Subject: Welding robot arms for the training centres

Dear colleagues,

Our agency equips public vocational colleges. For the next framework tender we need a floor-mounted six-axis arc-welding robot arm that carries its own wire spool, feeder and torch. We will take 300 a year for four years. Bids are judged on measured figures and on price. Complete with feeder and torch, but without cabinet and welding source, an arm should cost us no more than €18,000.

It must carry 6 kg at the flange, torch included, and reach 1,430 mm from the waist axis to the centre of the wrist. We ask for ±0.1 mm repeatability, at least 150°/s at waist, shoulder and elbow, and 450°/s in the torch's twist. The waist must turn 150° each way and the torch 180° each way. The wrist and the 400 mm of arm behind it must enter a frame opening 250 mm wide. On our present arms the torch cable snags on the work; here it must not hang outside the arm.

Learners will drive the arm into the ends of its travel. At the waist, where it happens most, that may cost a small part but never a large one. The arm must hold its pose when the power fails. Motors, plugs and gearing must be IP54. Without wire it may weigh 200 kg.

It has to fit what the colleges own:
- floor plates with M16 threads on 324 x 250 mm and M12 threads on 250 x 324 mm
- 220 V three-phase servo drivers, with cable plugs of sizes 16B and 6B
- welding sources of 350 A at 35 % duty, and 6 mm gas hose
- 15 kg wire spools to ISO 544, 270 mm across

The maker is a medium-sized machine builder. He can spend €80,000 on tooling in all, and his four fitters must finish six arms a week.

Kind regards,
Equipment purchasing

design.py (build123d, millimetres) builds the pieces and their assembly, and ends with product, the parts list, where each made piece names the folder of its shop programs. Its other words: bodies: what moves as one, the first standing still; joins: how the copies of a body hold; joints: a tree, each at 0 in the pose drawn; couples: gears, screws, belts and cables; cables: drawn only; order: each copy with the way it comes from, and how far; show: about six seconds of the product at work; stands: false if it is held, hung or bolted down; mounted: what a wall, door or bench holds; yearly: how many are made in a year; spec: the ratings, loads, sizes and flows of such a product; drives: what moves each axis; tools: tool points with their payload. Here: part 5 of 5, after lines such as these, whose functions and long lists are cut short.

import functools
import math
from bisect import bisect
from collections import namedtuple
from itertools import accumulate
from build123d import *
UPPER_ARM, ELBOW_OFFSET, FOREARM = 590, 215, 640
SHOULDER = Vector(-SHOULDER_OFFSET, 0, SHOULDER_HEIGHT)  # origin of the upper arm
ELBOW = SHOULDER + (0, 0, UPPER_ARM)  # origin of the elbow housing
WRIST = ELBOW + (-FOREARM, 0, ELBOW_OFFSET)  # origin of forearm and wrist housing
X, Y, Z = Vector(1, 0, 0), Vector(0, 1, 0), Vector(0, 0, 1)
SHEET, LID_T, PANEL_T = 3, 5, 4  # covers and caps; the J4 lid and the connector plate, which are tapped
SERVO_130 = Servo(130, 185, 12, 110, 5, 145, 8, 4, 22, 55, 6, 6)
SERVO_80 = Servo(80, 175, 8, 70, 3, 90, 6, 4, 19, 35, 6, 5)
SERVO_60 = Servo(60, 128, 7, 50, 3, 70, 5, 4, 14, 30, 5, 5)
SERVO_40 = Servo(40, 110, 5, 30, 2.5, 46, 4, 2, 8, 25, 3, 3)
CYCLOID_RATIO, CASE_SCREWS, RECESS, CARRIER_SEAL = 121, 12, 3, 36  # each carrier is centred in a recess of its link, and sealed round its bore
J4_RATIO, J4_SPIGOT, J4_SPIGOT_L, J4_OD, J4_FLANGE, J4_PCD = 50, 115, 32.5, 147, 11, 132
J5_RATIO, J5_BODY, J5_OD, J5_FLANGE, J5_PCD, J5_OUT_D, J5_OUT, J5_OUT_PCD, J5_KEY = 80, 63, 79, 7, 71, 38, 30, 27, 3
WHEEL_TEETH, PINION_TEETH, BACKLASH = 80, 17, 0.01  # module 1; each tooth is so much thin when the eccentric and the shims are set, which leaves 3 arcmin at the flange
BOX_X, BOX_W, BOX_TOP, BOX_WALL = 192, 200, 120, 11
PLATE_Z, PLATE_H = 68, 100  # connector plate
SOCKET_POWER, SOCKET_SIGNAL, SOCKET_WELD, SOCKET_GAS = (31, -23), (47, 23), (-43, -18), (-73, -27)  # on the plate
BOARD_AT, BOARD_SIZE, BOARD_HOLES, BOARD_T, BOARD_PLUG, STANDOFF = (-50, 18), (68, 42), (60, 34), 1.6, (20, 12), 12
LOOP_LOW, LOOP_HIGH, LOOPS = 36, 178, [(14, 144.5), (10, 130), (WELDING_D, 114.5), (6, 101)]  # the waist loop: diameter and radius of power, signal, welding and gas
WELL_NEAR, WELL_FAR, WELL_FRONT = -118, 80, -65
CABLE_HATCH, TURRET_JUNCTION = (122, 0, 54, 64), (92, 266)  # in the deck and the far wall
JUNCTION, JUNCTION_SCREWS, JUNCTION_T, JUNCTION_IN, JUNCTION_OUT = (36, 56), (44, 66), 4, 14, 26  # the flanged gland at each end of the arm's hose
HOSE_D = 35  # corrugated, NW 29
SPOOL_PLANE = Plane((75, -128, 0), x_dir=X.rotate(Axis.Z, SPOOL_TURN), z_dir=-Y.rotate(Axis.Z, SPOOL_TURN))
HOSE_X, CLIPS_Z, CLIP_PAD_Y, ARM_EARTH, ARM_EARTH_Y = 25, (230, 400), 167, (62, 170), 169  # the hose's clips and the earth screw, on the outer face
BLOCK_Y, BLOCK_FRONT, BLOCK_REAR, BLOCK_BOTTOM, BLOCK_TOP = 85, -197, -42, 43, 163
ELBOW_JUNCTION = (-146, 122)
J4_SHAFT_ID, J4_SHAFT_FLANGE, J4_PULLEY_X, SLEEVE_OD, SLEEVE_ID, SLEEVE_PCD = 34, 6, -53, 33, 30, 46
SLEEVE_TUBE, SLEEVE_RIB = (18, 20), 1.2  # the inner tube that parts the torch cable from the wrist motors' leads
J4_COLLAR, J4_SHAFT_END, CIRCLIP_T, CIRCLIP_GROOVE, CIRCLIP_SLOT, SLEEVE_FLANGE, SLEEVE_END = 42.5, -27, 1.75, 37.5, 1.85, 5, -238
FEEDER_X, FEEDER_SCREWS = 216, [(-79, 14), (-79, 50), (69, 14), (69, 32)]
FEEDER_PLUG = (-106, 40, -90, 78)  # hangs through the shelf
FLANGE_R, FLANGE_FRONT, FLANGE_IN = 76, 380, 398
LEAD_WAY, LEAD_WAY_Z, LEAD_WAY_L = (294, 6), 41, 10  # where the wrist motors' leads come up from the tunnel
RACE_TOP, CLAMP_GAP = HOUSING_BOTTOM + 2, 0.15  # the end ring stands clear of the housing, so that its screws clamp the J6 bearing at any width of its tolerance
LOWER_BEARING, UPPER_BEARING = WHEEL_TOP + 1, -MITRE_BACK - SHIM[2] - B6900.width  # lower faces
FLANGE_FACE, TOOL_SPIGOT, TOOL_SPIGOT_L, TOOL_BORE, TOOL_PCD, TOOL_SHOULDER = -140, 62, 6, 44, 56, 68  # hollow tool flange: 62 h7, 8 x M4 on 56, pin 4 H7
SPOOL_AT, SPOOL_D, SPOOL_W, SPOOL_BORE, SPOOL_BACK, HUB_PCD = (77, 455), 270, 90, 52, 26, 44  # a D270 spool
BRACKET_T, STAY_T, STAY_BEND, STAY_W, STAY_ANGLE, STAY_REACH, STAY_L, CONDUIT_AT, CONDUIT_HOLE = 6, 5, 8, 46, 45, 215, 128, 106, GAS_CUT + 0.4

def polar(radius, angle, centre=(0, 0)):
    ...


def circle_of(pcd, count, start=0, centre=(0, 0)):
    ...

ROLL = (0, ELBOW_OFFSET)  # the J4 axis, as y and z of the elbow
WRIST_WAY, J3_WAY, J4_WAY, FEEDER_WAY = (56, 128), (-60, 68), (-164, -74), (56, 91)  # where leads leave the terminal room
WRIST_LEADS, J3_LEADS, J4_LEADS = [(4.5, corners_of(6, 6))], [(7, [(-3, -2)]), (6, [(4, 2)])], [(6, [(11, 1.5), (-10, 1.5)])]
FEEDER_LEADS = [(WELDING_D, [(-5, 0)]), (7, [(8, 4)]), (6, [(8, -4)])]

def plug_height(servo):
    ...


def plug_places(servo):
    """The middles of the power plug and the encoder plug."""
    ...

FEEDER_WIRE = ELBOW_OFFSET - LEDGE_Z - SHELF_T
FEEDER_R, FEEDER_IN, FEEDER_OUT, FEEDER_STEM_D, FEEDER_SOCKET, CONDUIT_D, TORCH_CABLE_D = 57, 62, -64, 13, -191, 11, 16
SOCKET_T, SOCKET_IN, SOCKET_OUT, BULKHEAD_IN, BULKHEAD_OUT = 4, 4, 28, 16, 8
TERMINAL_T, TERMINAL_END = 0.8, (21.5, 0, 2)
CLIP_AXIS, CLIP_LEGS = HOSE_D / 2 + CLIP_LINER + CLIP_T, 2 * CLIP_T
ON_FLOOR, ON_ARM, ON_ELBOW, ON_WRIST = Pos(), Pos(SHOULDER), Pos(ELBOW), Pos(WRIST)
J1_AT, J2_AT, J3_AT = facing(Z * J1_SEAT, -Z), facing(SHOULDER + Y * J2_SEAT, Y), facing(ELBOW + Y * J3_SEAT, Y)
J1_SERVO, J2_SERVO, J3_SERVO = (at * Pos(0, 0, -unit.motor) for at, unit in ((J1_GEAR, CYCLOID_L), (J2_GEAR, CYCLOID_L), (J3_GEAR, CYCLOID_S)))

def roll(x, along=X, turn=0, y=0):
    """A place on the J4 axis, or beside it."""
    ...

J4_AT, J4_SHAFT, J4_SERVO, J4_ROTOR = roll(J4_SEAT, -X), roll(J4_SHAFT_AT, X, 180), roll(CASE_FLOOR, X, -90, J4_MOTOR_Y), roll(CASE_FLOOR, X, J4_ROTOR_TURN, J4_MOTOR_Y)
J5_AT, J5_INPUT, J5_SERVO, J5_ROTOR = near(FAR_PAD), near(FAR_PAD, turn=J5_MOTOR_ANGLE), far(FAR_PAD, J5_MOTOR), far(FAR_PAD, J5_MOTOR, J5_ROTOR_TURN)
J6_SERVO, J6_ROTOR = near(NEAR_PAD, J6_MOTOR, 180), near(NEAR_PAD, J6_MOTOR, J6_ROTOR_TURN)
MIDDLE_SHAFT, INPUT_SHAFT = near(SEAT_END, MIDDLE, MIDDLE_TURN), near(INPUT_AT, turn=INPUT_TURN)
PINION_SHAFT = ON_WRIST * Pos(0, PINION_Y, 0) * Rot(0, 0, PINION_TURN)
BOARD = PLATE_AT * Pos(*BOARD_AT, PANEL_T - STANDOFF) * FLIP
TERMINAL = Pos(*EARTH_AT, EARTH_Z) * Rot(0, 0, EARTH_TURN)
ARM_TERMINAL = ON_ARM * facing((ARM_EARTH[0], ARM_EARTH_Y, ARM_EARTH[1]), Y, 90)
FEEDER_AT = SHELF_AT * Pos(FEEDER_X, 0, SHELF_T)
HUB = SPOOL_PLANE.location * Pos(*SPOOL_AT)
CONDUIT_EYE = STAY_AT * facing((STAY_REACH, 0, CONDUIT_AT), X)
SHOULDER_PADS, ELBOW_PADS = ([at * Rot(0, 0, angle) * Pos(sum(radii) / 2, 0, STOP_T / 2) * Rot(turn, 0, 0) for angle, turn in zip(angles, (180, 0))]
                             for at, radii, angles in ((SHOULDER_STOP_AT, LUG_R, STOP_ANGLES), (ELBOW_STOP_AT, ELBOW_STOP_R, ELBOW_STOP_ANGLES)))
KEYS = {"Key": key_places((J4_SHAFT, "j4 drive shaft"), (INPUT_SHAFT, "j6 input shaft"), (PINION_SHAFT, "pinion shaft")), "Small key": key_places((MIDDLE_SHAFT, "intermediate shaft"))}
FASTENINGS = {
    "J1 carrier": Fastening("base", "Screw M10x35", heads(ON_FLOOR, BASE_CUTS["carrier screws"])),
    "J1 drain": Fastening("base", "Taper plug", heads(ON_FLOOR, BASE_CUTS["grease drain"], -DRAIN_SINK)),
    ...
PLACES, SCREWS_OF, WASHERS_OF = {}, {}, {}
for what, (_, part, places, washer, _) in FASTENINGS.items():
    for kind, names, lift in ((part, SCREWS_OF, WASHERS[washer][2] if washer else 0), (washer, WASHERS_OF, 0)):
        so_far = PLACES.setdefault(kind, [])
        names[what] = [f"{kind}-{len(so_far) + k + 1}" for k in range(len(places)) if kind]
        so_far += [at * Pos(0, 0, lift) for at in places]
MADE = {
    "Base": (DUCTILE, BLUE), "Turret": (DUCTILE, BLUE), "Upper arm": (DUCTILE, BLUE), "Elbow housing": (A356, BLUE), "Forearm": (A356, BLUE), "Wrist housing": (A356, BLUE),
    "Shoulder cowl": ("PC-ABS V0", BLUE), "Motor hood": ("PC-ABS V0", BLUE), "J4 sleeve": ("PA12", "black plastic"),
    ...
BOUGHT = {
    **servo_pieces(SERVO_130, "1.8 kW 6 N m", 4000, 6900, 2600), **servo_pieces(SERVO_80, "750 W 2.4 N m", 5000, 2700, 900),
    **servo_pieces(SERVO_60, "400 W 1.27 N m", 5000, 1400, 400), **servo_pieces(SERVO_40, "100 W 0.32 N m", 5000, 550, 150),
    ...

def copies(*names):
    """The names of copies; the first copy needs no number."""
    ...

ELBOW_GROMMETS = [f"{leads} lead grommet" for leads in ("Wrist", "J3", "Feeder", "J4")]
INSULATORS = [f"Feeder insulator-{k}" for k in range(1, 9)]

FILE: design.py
BODIES = {
    "base": ["Base", "Large reducer carrier", "Carrier O-ring"],
    "turret": ["Turret", "Shoulder cowl", "Motor hood", "Shoulder stop", "Shoulder stop pad", "Shoulder stop pad-2", "Harness junction", "Spool bracket", "Conduit stay", "Conduit coupling", "Coupling nut-2", "Turret cable clamp", "Guard plate", "Guard band", "Hub spindle",
               *[f"{name}-{k}" for name in ("Large reducer case", "Large reducer O-ring", "Servo 130 case", "Servo 130 O-ring") for k in (1, 2)]],
    "J1 rotor": ["Servo 130 rotor", "Large reducer input gear"],
    "J2 rotor": ["Servo 130 rotor-2", "Large reducer input gear-2"],
    "spool": ["Hub barrel", "Wire spool", "Hub nut"],
    "upper arm": ["Upper arm", "Large reducer carrier-2", "Small reducer carrier", "Carrier O-ring-2", "Carrier O-ring-3", "Shoulder cap", "Elbow cap", "Hose clip", "Hose clip-2", "Earth terminal-2", "Elbow stop pin"],
    "elbow": ["Elbow housing", "Elbow cover", *ELBOW_GROMMETS, "Harness junction-2", "Small reducer case", "Small reducer O-ring", "Servo 80 case", "Servo 80 O-ring", "J4 circular spline", "J4 ring", "J4 bearing outer ring",
              "J4 belt", "J4 motor plate", "Servo 60 case", "J4 lid", "J4 sleeve", "Elbow stop", "Elbow stop pad", "Elbow stop pad-2", "Feeder shelf", "Wire feeder", *INSULATORS],
    "J3 rotor": ["Servo 80 rotor", "Small reducer input gear"],
    "J4 input": ["J4 wave generator", "J4 drive shaft", "J4 bearing inner ring", "J4 pulley", "Key", "Circlip"],
    "J4 rotor": ["Servo 60 rotor", "J4 motor pulley"],
    "forearm": ["Forearm", "J4 flexspline", "J5 circular spline", "J5 bearing outer ring", "Bearing seat", "J5 belt", "J6 motor belt", "J6 wrist belt", "Forearm grommet", "Forearm hatch", "Tunnel cover",
                *[f"{name}-{k}" for name in ("Forearm cover", "Wrist motor plate", "Servo 40 case", "Small bearing outer ring") for k in (1, 2)]],
    "J5 input": ["J5 wave generator", "J5 pulley"],
    "J5 rotor": ["Servo 40 rotor", "Wrist motor pulley"],
    "J6 rotor": ["Servo 40 rotor-2", "Wrist motor pulley-2"],
    "J6 intermediate": ["Intermediate shaft", "Small bearing inner ring", "Small bearing inner ring-2", "Bearing spacer", "Small key", "Small key-2", "Large intermediate pulley", "Small intermediate pulley"],
    "wrist": ["Wrist housing", "J5 flexspline", "J6 cartridge", "J5 bearing inner ring", "Input bearing outer ring", "Pinion eccentric", "Lower pinion bearing outer ring", "Pinion bearing outer ring",
              "End cap", "Sealing ring", "Wrist plug", "J6 lip seal", "End ring", "J6 bearing outer ring"],
    "J6 input": ["J6 input shaft", "Mitre gear", "Mitre shim", "Input bearing inner ring", "Key-2", "Key-3", "J6 pulley"],
    "J6 pinion": ["Pinion shaft", "Mitre gear-2", "Mitre shim-2", "Lower pinion bearing inner ring", "Pinion bearing inner ring", "Key-4"],
    "flange": ["Tool flange", "J6 wheel", "J6 bearing inner ring", "Torch liner", "Torch adapter", "Torch mount", "Torch collar", "Torch neck"],
}


def spot(place, x=0, y=0, z=0):
    return (place * Pos(x, y, z)).position


def way_of(place, x=0, y=0, z=1):
    return spot(place, x, y, z) - place.position


def hinge(name, on, moves, place, axis, **more):
    return {"name": name, "type": "hinge", "on": on, "moves": moves, "at": list(place.position), "axis": list(axis), **more}


def follows(follower, driver, between, **how):
    return {"follows": follower, "drive": driver, "between": copies(*between), **how}

def drive(joint, servo, copy, rated, peak, speed, **more):
    return {"joint": joint, "by": [f"Servo {servo.frame} {part}-{copy}" for part in ("case", "rotor")], "rated": rated, "peak": peak, "speed": speed, "brake": True, **more}


# ---------------------------------------------------------------- order of assembly
def start(*names):
    return {"put": copies(*names)}


def put(way, travel, *names):
    return {"put": [name if name[0] == "@" else copies(name)[0] for name in names], "from": list(way), "travel": travel}


def lead(moves, *names):
    return {"put": [name if name[0] == "@" else copies(name)[0] for name in names], "path": [list(move) for move in moves]}


def stretch(name, how="opened"):
    return {"put": copies(name), "in_place": how}


def group(name, *steps):
    return {"group": name, "steps": list(steps)}


def fasten(*fastenings):
    """The steps that put washers and screws in."""
    return [put(way_of(FASTENINGS[what].places[0]), 400, *names[what]) for what in fastenings for names in (WASHERS_OF, SCREWS_OF) if names[what]]


def rings(title, copy=1):
    return [f"{title} bearing {ring} ring-{copy}" for ring in ("inner", "outer")]


def cycloid_joint(joint, size, servo, copy, out):
    """The reducer goes in from the output side, the motor with its input gear from the other."""
    reducer, motor = (lambda part: f"{size} reducer {part}-{copy}"), (lambda part: f"Servo {servo.frame} {part}-{copy}")
    return [group(f"{joint} reducer", start(reducer("case"), reducer("carrier")), stretch(reducer("O-ring")), put(out, 20, f"Carrier O-ring-{joint[1]}")),
            *fasten(f"{joint} case dowel"), put(out, 120, f"@{joint} reducer"), *fasten(f"{joint} case", f"{joint} filler"),
            group(f"{joint} motor", start(motor("case"), motor("rotor")), put(out, 120, motor("O-ring")), put(out, 120, reducer("input gear")), *fasten(f"{joint} gear")),
            put(-out, 450, f"@{joint} motor"), *fasten(f"{joint} motor")]


def wrist_motor(joint, copy, out):
    return [group(f"{joint} motor", start(f"Servo 40 case-{copy}", f"Servo 40 rotor-{copy}"), put(out, 40, f"Wrist motor plate-{copy}"), *fasten(f"{joint} motor"),
                  put(out, 40, f"Wrist motor pulley-{copy}"), *fasten(f"{joint} motor pulley")), put(out, 180, f"@{joint} motor"), *fasten(f"{joint} plate")]


def key_in(name, copy):
    return put(way_of(KEYS[name][copy - 1]), 8, f"{name}-{copy}")


def padded(name, pads):
    return group(name.lower(), start(name), *[put(way_of(at, 0, 1, 0), 10, f"{name} pad-{k}") for k, at in enumerate(pads, 1)])


# The belts are endless: each is hung slack on its flanged pulley and slid onto the plain one, and its motor or seat is then drawn tight
OUTWARD = SPOOL_PLANE.z_dir
ORDER = [
    start("Base"), *fasten("J1 output dowel"), put(Z, 150, "Base cable clamp", "Earth terminal"), *fasten("base clamp", "earth"),
    group("turret", start("Turret"), *cycloid_joint("J1", "Large", SERVO_130, 1, -Z), *cycloid_joint("J2", "Large", SERVO_130, 2, Y),
          padded("Shoulder stop", SHOULDER_PADS), *fasten("stop dowel"), put(Y, 40, "@shoulder stop"), put(Y, 40, "Harness junction"), *fasten("shoulder stop", "turret junction"), put(-Z, 100, "Turret cable clamp"), *fasten("turret clamp")),
    put(Z, 60, "@turret"), *fasten("J1 carrier", "J1 drain"),
    put(Z, 500, "Waist stop"), put(Z, 500, "Waist buffer"),
    put(-Y, 100, "Shoulder cowl"), *fasten("cowl"), lead([X * 6, Z * 250], "Motor hood"), *fasten("hood"),
    group("upper arm", start("Upper arm"), *fasten("J2 output dowel", "J3 output dowel")),
    put(Y, 150, "@upper arm"), *fasten("J2 carrier"), put(-Y, 40, "Elbow stop pin"), put(Y, 40, "Hose clip", "Hose clip-2", "Earth terminal-2"), *fasten("hose clips", "arm earth"),
    group("elbow", start("Elbow housing"), put(X, 150, *ELBOW_GROMMETS[:2]), lead([X * -30, Y * -200], "Feeder lead grommet"), lead([Z * -14, Y * 10, X * 60, Z * -45, Y * -60], "J4 lead grommet"), *cycloid_joint("J3", "Small", SERVO_80, 1, Y),
          padded("Elbow stop", ELBOW_PADS), put(Y, 40, "@elbow stop"), *fasten("elbow stop"),
          group("J4 reducer", start("J4 circular spline", "J4 flexspline", "J4 wave generator"), put(X, 40, "J4 drive shaft"), *fasten("J4 shaft")),
          *fasten("J4 case dowel"), put(-X, 220, "@J4 reducer"), *fasten("J4 case"), put(-X, 40, "J4 ring"), *fasten("J4 ring"),
          put(X, 200, *rings("J4")), lead([Y * -6, X * 200], "Key"), put(X, 200, "J4 pulley"), put(X, 200, "Circlip"),
          lead([Y * 10, X * 200], "J4 motor plate"), *fasten("J4 plate"), put(-X, 200, "Servo 60 case", "Servo 60 rotor"), *fasten("J4 motor"),
          put(X, 200, "J4 motor pulley"), *fasten("J4 motor pulley"), stretch("J4 belt", "wound"), *fasten("belt case plug"),
          put(X, 200, "J4 lid"), *fasten("J4 lid"), put(X, 360, "J4 sleeve"), *fasten("J4 sleeve"),
          put(Y, 60, "Harness junction-2"), *fasten("elbow junction"), put(-Y, 100, "Elbow cover"), *fasten("elbow cover")),
    put(-Y, 150, "@elbow"), *fasten("J3 carrier", "arm drains"),
    put(Y, 40, "Shoulder cap", "Elbow cap"), *fasten("caps"),
    group("forearm", start("Forearm"), put(-Z, 150, "Forearm grommet"), *fasten("J4 output dowel", "J5 case dowel")), put(-X, 60, "@forearm"), *fasten("J4 output"),
    group("pinion unit", start("Pinion eccentric"), put(-Z, 20, *rings("Lower pinion")), put(Z, 20, *rings("Pinion")), put(-Z, 110, "Pinion shaft"),
          put(Z, 20, "Mitre shim-2"), key_in("Key", 4), put(Z, 20, "Mitre gear-2"), *fasten("mitre gear")),
    group("flange", start("End ring"), put(Z, 30, *rings("J6")), put(-Z, 40, "Tool flange"), put(Z, 30, "J6 wheel"), *fasten("J6 wheel")),
    group("wrist", start("Wrist housing"), *fasten("J5 output dowel"), put(-Z, 40, "J6 lip seal"), put(Z, 40, "Sealing ring"), put(Z, 40, "Wrist plug")),
    group("J5 reducer", start("J5 circular spline", "J5 flexspline", "J5 wave generator")),
    put(-X, 160, "@wrist"), put(Y, 90, "@J5 reducer"), *fasten("J5 case", "J5 output"), lead([Y * 12, X * -120], "End cap"),
    put(-Z, 120, "@pinion unit"), *fasten("front setter", "rear setter"), put(-Z, 40, "@flange"), *fasten("end ring"),
    group("cartridge", start("J6 cartridge"), put(-Y, 30, *rings("J5")), put(Y, 30, *rings("Input")),
          group("input shaft", start("J6 input shaft"), key_in("Key", 2), put(-Y, 60, "Mitre gear"), put(-Y, 60, "Mitre shim")), put(Y, 60, "@input shaft"), key_in("Key", 3)),
    put(-Y, 80, "@cartridge"), *fasten("cartridge"), put(-Y, 40, "J6 pulley"), *fasten("J6 pulley"),
    group("bearing seat", start("Bearing seat"), put(Y, 30, *rings("Small")), put(-Y, 30, "Bearing spacer"), put(-Y, 30, *rings("Small", 2)), put(Y, 80, "Intermediate shaft"), key_in("Small key", 1), key_in("Small key", 2)),
    put(-Y, 80, "@bearing seat"), *fasten("bearing seat"), put(-Y, 60, "Large intermediate pulley"), put(-Y, 40, "Small intermediate pulley"), *fasten("intermediate pulleys"),
    *wrist_motor("J6", 2, -Y), stretch("J6 motor belt", "wound"), stretch("J6 wrist belt", "wound"),
    *wrist_motor("J5", 1, Y), put(Y, 40, "J5 pulley"), *fasten("J5 pulley"), stretch("J5 belt", "wound"),
    put(-Y, 100, "Forearm cover"), *fasten("near cover"), put(Y, 100, "Forearm cover-2"), *fasten("far cover"), put(Z, 40, "Forearm hatch"), *fasten("hatch"),
    put(-Z, 60, "Tunnel cover"), *fasten("tunnel cover"),
    group("connector plate", start("Connector plate"), put(X, 30, *[f"Standoff-{k}" for k in range(1, 5)]), put(X, 40, "Power socket", "Signal socket", "Welding socket", "Gas coupling"), *fasten("sockets"),
          put(-X, 30, "Welding socket nut", "Coupling nut"), put(-X, 30, "Battery board"), *fasten("board")),
    put(X, 60, "@connector plate"), *fasten("connector plate"),
    put(X, 160, "Feeder shelf"), *fasten("shelf"),
    group("feeder", start("Wire feeder"), put(-Z, 12, *INSULATORS[:4]), put(Z, 12, *INSULATORS[4:])), put(Z, 60, "@feeder"), *fasten("feeder"),
    put(OUTWARD, 120, "Spool bracket"), *fasten("spool bracket"),
    group("stay", start("Conduit stay"), put(way_of(CONDUIT_EYE), 25, "Conduit coupling"), put(-way_of(CONDUIT_EYE), 20, "Coupling nut-2")), put(OUTWARD, 120, "@stay"),
    group("guard", start("Guard plate"), put(OUTWARD, 20, "Guard band")), put(OUTWARD, 120, "@guard"),
    put(OUTWARD, 120, "Hub spindle", "Hub barrel"), *fasten("spool hub"), put(OUTWARD, 120, "Wire spool"), put(OUTWARD, 40, "Hub nut"),
    group("adapter", start("Torch adapter"), *fasten("flange dowel", "mount dowel")),
    put(-Z, 80, "Torch liner"), put(-Z, 30, "@adapter"), *fasten("torch adapter"), put(-Z, 30, "Torch mount"), *fasten("torch mount"),
    put(-Z, 30, "Torch collar"), put(-Z, 50, "Torch neck"), *fasten("torch collar"),
]


# ---------------------------------------------------------------- cables
def cable(d, finish, *runs, bend=5):
    """A lead from corner to corner, bent to so many diameters where its legs allow. Each run is a body and its corners."""
    corners = [(body, Vector(p)) for body, points in runs for p in points]
    legs = [b - a for (_, a), (_, b) in zip(corners, corners[1:])]
    halves = [0, *(math.tan(math.radians(a.get_angle(b)) / 2) for a, b in zip(legs, legs[1:])), 0]
    fits = [0.98 * leg.length / max(a + b, 0.01) for leg, a, b in zip(legs, halves, halves[1:])]
    through = [[corners[0][0], list(corners[0][1]), list(legs[0].normalized())]]
    for k, (body, p) in enumerate(corners[1:-1]):
        reach = halves[k + 1] * min(fits[k], fits[k + 1], bend * d)
        through += [[body, list(p + leg.normalized() * way * reach), list(leg.normalized())] for leg, way in ((legs[k], -1), (legs[k + 1], 1))]
    return {"d": d, "finish": finish, "through": [*through, [corners[-1][0], list(corners[-1][1]), list(legs[-1].normalized())]]}


def within(origin, *points):
    return [origin + Vector(p) for p in points]


SOCKET_BACK, BULKHEAD_BACK = BOX_X + PANEL_T - SOCKET_IN, BOX_X + PANEL_T - BULKHEAD_IN
TURRET_IN, TURRET_OUT = (Vector(TURRET_JUNCTION[0], WELL_FAR + y, TURRET_JUNCTION[1]) for y in (-JUNCTION_IN, JUNCTION_OUT))
ELBOW_IN, ELBOW_OUT = (ELBOW + (ELBOW_JUNCTION[0], BLOCK_Y + y, ELBOW_JUNCTION[1]) for y in (-JUNCTION_IN, JUNCTION_OUT))


def waist_loop(loop, finish, socket, way_in, first, rise, pin):
    """From the base's clamp round the trough and back above itself to the turret's: the bend rolls along as the turret turns, by half its angle.
    The leads rise side by side through the deck's hatch.
    Each lead lies in a greased steel spring guard, which holds its upper run up and is drawn as one with it"""
    (d, r), bend, middle = loop, (LOOP_HIGH - LOOP_LOW) / 2, (LOOP_HIGH + LOOP_LOW) / 2
    ring = lambda level, angles: [(*polar(r / math.cos(math.radians(15)), a), level) for a in angles]
    bight = [(*polar(1.02 * r, 195 + math.degrees(u / r)), middle + v) for u, v in circle_of(2 * bend / math.cos(math.pi / 8), 8, -67.5)[:4]]
    end = TURRET_IN + (9, 0, pin)
    return cable(d, finish, ("base", [(socket[0], socket[1], PLATE_Z + socket[2]), *way_in, *ring(LOOP_LOW, range(first, 181, 30)), *bight[:2]]),
                 ("turret", [*bight[2:], *ring(LOOP_HIGH, range(180, 29, -30)), (*rise, LOOP_HIGH), (end.X + 2, rise[1], end.Z), end]), bend=20)


HOSE_Y = CLIP_PAD_Y + CLIP_AXIS
# The arm's hose hangs in a loop at each joint, long enough for the whole range: 640 at J2, 480 at J3
SHOULDER_LOOP = ("turret", [TURRET_OUT, TURRET_OUT + Y * 110, SHOULDER + (HOSE_X, 265, -105)])
ELBOW_LOOP = ("elbow", [ELBOW + (HOSE_X, 250, 20), ELBOW_OUT + Y * 114, ELBOW_OUT])


def plug_side(place, servo, plug, x=0, y=0, z=0):
    """A point on a face of a motor's plug; x, y and z are -1, 0 or 1."""
    return spot(place, *(plug_places(servo)[plug] + (x * plug_height(servo) / 2, y * (3 + servo.frame / 12), z * (3 + servo.frame / 14))))


WRIST_PASSES = [(4, 34, -19), (10, 22, -7), (6, -34, -15), (5, -16, -21)]  # behind the J4 lid two leads pass on each side of the torch cable; from the J4 axis


def wrist_lead(place, plug, hole, k):
    """Out behind the elbow, round the torch cable, through the J4 sleeve round its inner tube, in a bow that takes J4's twist, and up through the tunnel's roof."""
    y, z = polar((SLEEVE_TUBE[1] + SLEEVE_ID) / 4, 45 + 30 * k)
    way, up = Vector(0, *WRIST_WAY) + (0, *WRIST_LEADS[0][1][k]), WRIST + Vector(LEAD_WAY) + WRIST_LEADS[0][1][hole]
    end = plug_side(place, SERVO_40, plug, y=1) if plug else plug_side(place, SERVO_40, plug, x=1)
    rise = [(up.X, up.Y, end.Z + 20), end + Z * 20] if plug else [(up.X, up.Y, end.Z)]
    first, beside = ELBOW_IN + (22 - 5 * k, 0, 13), Vector(0, *ROLL) + WRIST_PASSES[k]
    return cable(4.5, (POWER, SIGNAL)[plug], ("elbow", [first, (first.X, way.Y - 4, first.Z), *within(ELBOW, way + X * -70, way + X * (8 + 5 * (k > 1)), beside, (beside.X, y, ELBOW_OFFSET + z), (-150, y, ELBOW_OFFSET + z))]),
                 ("forearm", [WRIST + (FLANGE_FRONT, y, z), WRIST + (340, y + 20, z + 4), up + Z * 14, *rise, end]))


def feeder_lead(way, finish, x, z, swing):
    (d, [(u, v)]), first = way, ELBOW_IN + (x, 0, z)
    lane = Vector(0, FEEDER_WAY[0] + u, FEEDER_WAY[1] + v)
    return cable(d, finish, ("elbow", [first, first - Y * swing, *within(ELBOW, lane + X * -70, lane + X * (FEEDER_X + FEEDER_PLUG[0]))]), bend=3.1)


POWER, SIGNAL, WELDING, GAS, EARTH = "black rubber", "#303030 rubber", "black rubber", "#202020 plastic", "green-yellow plastic"
# The wire conduit is 2.1 m long, so that it still turns gently at both ends with the arm reaching down and under
CONDUIT = [FEEDER_AT.position + (FEEDER_IN, 0, FEEDER_WIRE), *map(Vector, [(250, 30, 1235), (375, 105, 1225), (485, 210, 1215), (590, 320, 1205), (715, 425, 1170), (835, 485, 1060), (865, 465, 890),
                                                                           (785, 355, 765), (675, 210, 745), (565, 55, 770), (445, -110, 755)]), spot(CONDUIT_EYE, z=STAY_T + BULKHEAD_OUT)]
CONDUIT_WAYS = [X, *[(c - a).normalized() for a, c in zip(CONDUIT, CONDUIT[2:])], -way_of(CONDUIT_EYE)]
J4_LEAD_Y = J4_WAY[1] + J4_LEADS[0][1][0][1]
CABLES = [
    waist_loop(LOOPS[0], POWER, (SOCKET_BACK, *SOCKET_POWER), [(146, 31, 42)], 30, (142, -1), 2),
    waist_loop(LOOPS[1], SIGNAL, (SOCKET_BACK, *SOCKET_SIGNAL), [(122, 47, 91), (*polar(131, 47), LOOP_LOW + 6)], 60, (127, 9), -11),
    waist_loop(LOOPS[2], WELDING, (BULKHEAD_BACK, *SOCKET_WELD), [(118, -43, 50), (116, 20, 42)], 30, (117, -21), 18),
    waist_loop(LOOPS[3], GAS, (BULKHEAD_BACK, *SOCKET_GAS), [(96, -73, 41), (96, -30, 41), (104, 0, LOOP_LOW)], 30, (101, 13), -21),
    cable(3, SIGNAL, ("base", [spot(BOARD, *BOARD_PLUG, BOARD_T + 6), spot(BOARD, *BOARD_PLUG, 40), (144, 28, PLATE_Z + 14), (SOCKET_BACK, 28, PLATE_Z + 14)])),  # battery
    cable(3.6, EARTH, ("base", [(SOCKET_BACK, -6, 33), (181, -6, 33), (181, -25, 31), spot(TERMINAL, 48, 0, TERMINAL_END[2]), spot(TERMINAL, *TERMINAL_END)])),
    *[cable(d, finish, ("turret", [TURRET_IN + (-10, 0, z), (82, 10, TURRET_IN.Z + z), (88, end.Y, end.Z), end]))
      for d, finish, z, end in ((10, POWER, 8, plug_side(J1_SERVO, SERVO_130, 0, y=-1)), (7, SIGNAL, 20, plug_side(J1_SERVO, SERVO_130, 1, y=-1)))],
    *[cable(d, finish, ("turret", [TURRET_IN + (-10, 0, z), (82, -84, TURRET_IN.Z + z), (-50, -86, TURRET_IN.Z + z + 10), (x, -86, 310), (x, end.Y, end.Z), end]))
      for d, finish, z, x, end in ((10, POWER, -18, -116, plug_side(J2_SERVO, SERVO_130, 0, y=-1)), (7, SIGNAL, -6, -98, plug_side(J2_SERVO, SERVO_130, 1, y=-1)))],
    cable(HOSE_D, "black plastic", SHOULDER_LOOP, ("upper arm", within(SHOULDER, (HOSE_X, HOSE_Y, CLIPS_Z[0] - 60), (HOSE_X, HOSE_Y, CLIPS_Z[1] + 60))), ELBOW_LOOP, bend=3.2),  # welding 16, power 12, signal 9, gas 6
    cable(3.6, EARTH, ("turret", [p + Z * -12 for p in SHOULDER_LOOP[1][:2]] + [SHOULDER_LOOP[1][2] + (10, 0, 0)]),
          ("upper arm", [SHOULDER + (HOSE_X + 10, HOSE_Y + 22, 90), spot(ARM_TERMINAL, 45, 0, TERMINAL_END[2]), spot(ARM_TERMINAL, *TERMINAL_END)]), bend=28),  # leaves the hose below its first clip
    cable(7, POWER, ("elbow", [ELBOW_IN + (-2, 0, 4), *within(ELBOW, (ELBOW_JUNCTION[0] - 2, -62, 112), (-84, -63, 66), (-4, -63, 66), (0, -95, 48)), plug_side(J3_SERVO, SERVO_80, 0, z=1)])),
    cable(6, SIGNAL, ("elbow", [ELBOW_IN + (6, 0, 4), *within(ELBOW, (ELBOW_JUNCTION[0] + 6, -55, 116), (-78, -56, 70), (6, -56, 70), (6, -118, 64)), plug_side(J3_SERVO, SERVO_80, 1, z=1)])),
    *[cable(6, finish, ("elbow", [ELBOW_IN + (x, 0, 8), *within(ELBOW, (end.X - ELBOW.X, 15, 124), (end.X - ELBOW.X, -20, 116), (end.X - ELBOW.X, J4_LEAD_Y, 122)), (end.X, J4_LEAD_Y, end.Z), end]), bend=3.1)
      for finish, x, end in ((POWER, -14, plug_side(J4_SERVO, SERVO_60, 0, y=1)), (SIGNAL, -22, plug_side(J4_SERVO, SERVO_60, 1, y=1)))],
    wrist_lead(J6_SERVO, 1, 0, 0), wrist_lead(J6_SERVO, 0, 1, 1), wrist_lead(J5_SERVO, 0, 3, 2), wrist_lead(J5_SERVO, 1, 2, 3),
    feeder_lead(FEEDER_LEADS[0], WELDING, -19, -8, 110), feeder_lead(FEEDER_LEADS[1], SIGNAL, 8, -9, 36), feeder_lead(FEEDER_LEADS[2], GAS, 18, -12, 26),
    cable(TORCH_CABLE_D, WELDING, ("elbow", [spot(FEEDER_AT, FEEDER_SOCKET, 0, FEEDER_WIRE), spot(roll(SLEEVE_END), y=0.2)]), ("forearm", [WRIST + X * 200]),
          ("wrist", [WRIST + Z * 44]), ("flange", [WRIST + Z * -205]), bend=3.6),  # its bow in the fork is the length that it needs with the torch straight ahead
    {"d": CONDUIT_D, "finish": "black plastic", "through": [[body, list(p), list(way)] for body, p, way in zip(["elbow"] * 4 + ["upper arm"] * 4 + ["turret"] * 5, CONDUIT, CONDUIT_WAYS)]},
    cable(1, "copper", ("turret", [spot(CONDUIT_EYE, z=STAY_T - BULKHEAD_IN), spot(CONDUIT_EYE, z=-30), spot(HUB, *polar(SPOOL_D / 2 - 11, STAY_ANGLE + 55), SPOOL_BACK + SPOOL_W - 15)])),  # the wire
]

product = {
    "name": "Six-axis arc-welding robot arm",
    "yearly": 300,
    "pieces": {**{name: {"folder": name.lower().replace(" ", "_"), "material": material, "finish": finish} for name, (material, finish) in MADE.items()}, **BOUGHT},
    "bodies": {body: copies(*names) + [name for what, fastening in FASTENINGS.items() if fastening.body == body for name in SCREWS_OF[what] + WASHERS_OF[what]] for body, names in BODIES.items()},
    "joins": [[*copies(a, b), how] for a, b, how in [
        *[(f"Standoff-{k}", "Connector plate", "press") for k in range(1, 5)],
        *[(f"Small bearing outer ring-{k}", "Bearing seat", "press") for k in (1, 2)], ("Input bearing outer ring", "J6 cartridge", "press"),
        *[(f"{title} bearing {ring} ring", seat, "press") for title in ("Lower pinion", "Pinion") for ring, seat in (("outer", "Pinion eccentric"), ("inner", "Pinion shaft"))],
        ("J4 bearing outer ring", "Elbow housing", "press"), ("J4 bearing inner ring", "J4 drive shaft", "press"),
        *[(grommet, "Elbow housing", "snap") for grommet in ELBOW_GROMMETS], ("Forearm grommet", "Forearm", "snap"),
        *[(SCREWS_OF[what][0], fastening.seat, "press") for what, fastening in FASTENINGS.items() if fastening.seat],
        ("J5 bearing outer ring", "Forearm", "press"), ("J5 bearing inner ring", "J6 cartridge", "press"),
        ("End cap", "Wrist housing", "press"), ("J6 lip seal", "Wrist housing", "press"), ("Circlip", "J4 drive shaft", "snap"),
        ("Waist stop", "Base", "glue"), ("Waist buffer", "Waist stop", "press"), ("Elbow stop pin", "Upper arm", "press"),
        *[(f"{stop} pad-{k}", stop, "glue") for stop in ("Shoulder stop", "Elbow stop") for k in (1, 2)],
        ("Guard band", "Guard plate", "glue"), ("Torch collar", "Torch mount", "clamp"), ("Torch mount", "Torch neck", "clamp")]],
    "joints": [
        hinge("J1", "base", "turret", J1_AT, Z, range=[-167, 167]),
        hinge("J2", "turret", "upper arm", J2_AT, Y, range=[-155, 90]),
        hinge("J3", "upper arm", "elbow", J3_AT, Y, range=[-83, 170]),
        hinge("J4", "elbow", "forearm", J4_AT, X, range=[-190, 190]),  # J1 to J3 have buffered stops; only the controller limits J4 to J6
        hinge("J5", "forearm", "wrist", ON_WRIST, Y, range=[90 - 130, 90 + 105]),  # the torch points straight ahead at 90
        hinge("J6", "wrist", "flange", ON_WRIST * Pos(0, 0, RACE_TOP), Z, range=[-210, 210]),
        hinge("J1 rotor", "turret", "J1 rotor", J1_SERVO, Z),
        hinge("J2 rotor", "turret", "J2 rotor", J2_SERVO, Y),
        hinge("J3 rotor", "elbow", "J3 rotor", J3_SERVO, Y),
        hinge("J4 input", "elbow", "J4 input", J4_AT, X),
        hinge("J4 rotor", "elbow", "J4 rotor", J4_SERVO, X),
        hinge("J5 input", "forearm", "J5 input", J5_AT, Y),
        hinge("J5 rotor", "forearm", "J5 rotor", J5_SERVO, Y),
        hinge("J6 pinion", "wrist", "J6 pinion", PINION_SHAFT * Pos(0, 0, LOWER_BEARING), Z),
        hinge("J6 input", "wrist", "J6 input", INPUT_SHAFT, Y),
        hinge("J6 intermediate", "forearm", "J6 intermediate", MIDDLE_SHAFT, Y),
        hinge("J6 rotor", "forearm", "J6 rotor", J6_SERVO, Y),
        hinge("spool", "turret", "spool", HUB * Pos(0, 0, SPOOL_BACK), OUTWARD, holds_by=copies("Hub spindle", "Hub barrel")),
    ],
    "couples": [
        follows("J1 rotor", "J1", ["Large reducer input gear", "Large reducer carrier"], ratio=-CYCLOID_RATIO, unit=True),
        follows("J2 rotor", "J2", ["Large reducer input gear-2", "Large reducer carrier-2"], ratio=CYCLOID_RATIO, unit=True),
        follows("J3 rotor", "J3", ["Small reducer input gear", "Small reducer carrier"], ratio=-CYCLOID_RATIO, unit=True),
        follows("J4 input", "J4", ["J4 wave generator", "J4 flexspline"], ratio=-J4_RATIO, unit=True),
        follows("J4 rotor", "J4 input", ["J4 motor pulley", "J4 pulley"], belt="J4 belt-1"),
        follows("J5 input", "J5", ["J5 wave generator", "J5 flexspline"], ratio=-J5_RATIO, unit=True),
        follows("J5 rotor", "J5 input", ["Wrist motor pulley", "J5 pulley"], belt="J5 belt-1"),
        follows("J6 pinion", "J6", ["Pinion shaft", "J6 wheel"], ratio=-WHEEL_TEETH / PINION_TEETH),
        follows("J6 input", "J6 pinion", ["Mitre gear", "Mitre gear-2"], ratio=-1),
        follows("J6 intermediate", "J6 input", ["Small intermediate pulley", "J6 pulley"], belt="J6 wrist belt-1"),
        follows("J6 rotor", "J6 intermediate", ["Wrist motor pulley-2", "Large intermediate pulley"], belt="J6 motor belt-1"),
    ],
    "drives": [
        drive("J1", SERVO_130, 1, 580, 1500, 169), drive("J2", SERVO_130, 2, 580, 1500, 169), drive("J3", SERVO_80, 1, 230, 610, 169),
        drive("J4", SERVO_60, 1, 70, 200, 301), drive("J5", SERVO_40, 1, 22, 43, 220), drive("J6", SERVO_40, 2, 9, 18, 516, **{"with": "J5"}),  # the reducer limits J5, the mitre pair J6
    ],
    "tools": [{"on": "Tool flange-1", "at": list(WRIST + Z * FLANGE_FACE), "payload_kg": 6}],
    # Supply, all from the cabinet, which holds the fuses and whose two-channel stop button cuts the six drivers and drops the brakes:
    #   220 V three-phase from one driver for each servo, on 18 pins of the power socket (16 A a pin): J1 and J2 7 A, 21 peak, on 1.5 mm2;
    #     J3 4.2 A, 13 peak, on 0.75 mm2; J4 2.6 A, 8 peak, on 0.5 mm2; J5 and J6 1 A, 3 peak, on 0.25 mm2
    #   earth from that socket: 2.5 mm2 to the base's own screw and to the upper arm's, and a core in each power lead to its motor's case, which bonds its link
    #   24 V 4 A from the brake relays on 12 more pins: a pair to each brake, in its motor's power lead
    #   5 V 1 A from the drivers on the signal socket: supply, battery pair and RS-485 pair in each encoder's lead
    #   3.6 V from the battery board's fused cell, to the signal socket, keeps the encoders' counts while the cabinet is off; its buffer lasts 7 minutes without the cell
    #   24 V 5 A from the welding source on the signal socket: feeder motor, its encoder and the gas valve, in the feeder's lead;
    #     the collision switch goes to the stop circuit by a pair in the torch cable and that lead
    #   welding current, 350 A at 35 % duty (207 A rms), and gas: from their own sockets to the feeder on 70 mm2, and on in the 50 mm2 torch cable; the work's clamp is the return
    #     the wire is at arc voltage, 80 V at most: plastic spool, hub and conduit coupling, the feeder's insulators and the torch mount keep it off the arm
    # The harness is one piece from the sockets to the motors' plugs, and branches inside each gland; its leads are drawn up to the glands, and the hose between them
    # Each lead is one line for all its cores, and the gas runs in hoses and bought units, whose passages are not drawn
    "cables": CABLES,
    "order": ORDER,
    "show": [
        {"move": {"J1": -30, "J2": -38, "J3": -8, "J4": 25, "J5": 40, "J6": -105}, "seconds": 1.3},
        {"move": {"J1": 0, "J2": -29, "J3": -20, "J4": 0, "J5": 49, "J6": -75, "spool": -30}, "seconds": 1.1, "steady": True},
        {"move": {"J1": 30, "J2": -38, "J3": -8, "J4": -25, "J5": 40, "J6": -45, "spool": -60}, "seconds": 1.1, "steady": True},
        {"move": {"J4": 20, "J5": 55, "J6": 130, "spool": -90}, "seconds": 1.2},
        {"move": {"J1": 0, "J2": 0, "J3": 0, "J4": 0, "J5": 0, "J6": 0}, "seconds": 1.3},
    ],
    "stands": False,
    "mounted": ["Base-1"],
    # IP54 holds for the motors, the plugs and the gear rooms; covers and end ring are bedded on sealant, and a bead of it shuts the window
    # round the J4 motor's flange once the belt is tight; the sealant is not drawn, and the base's hollow is open and drained
    "spec": {"grams": 172000, "volts": 220, "ip": 54,
             "mates": [["Tool flange-1", f"PCD {TOOL_PCD}"]], "loads": [{"on": "Feeder shelf-1", "newtons": 150, "way": [0, 0, -1], "at": list(FEEDER_AT.position)}]},
}
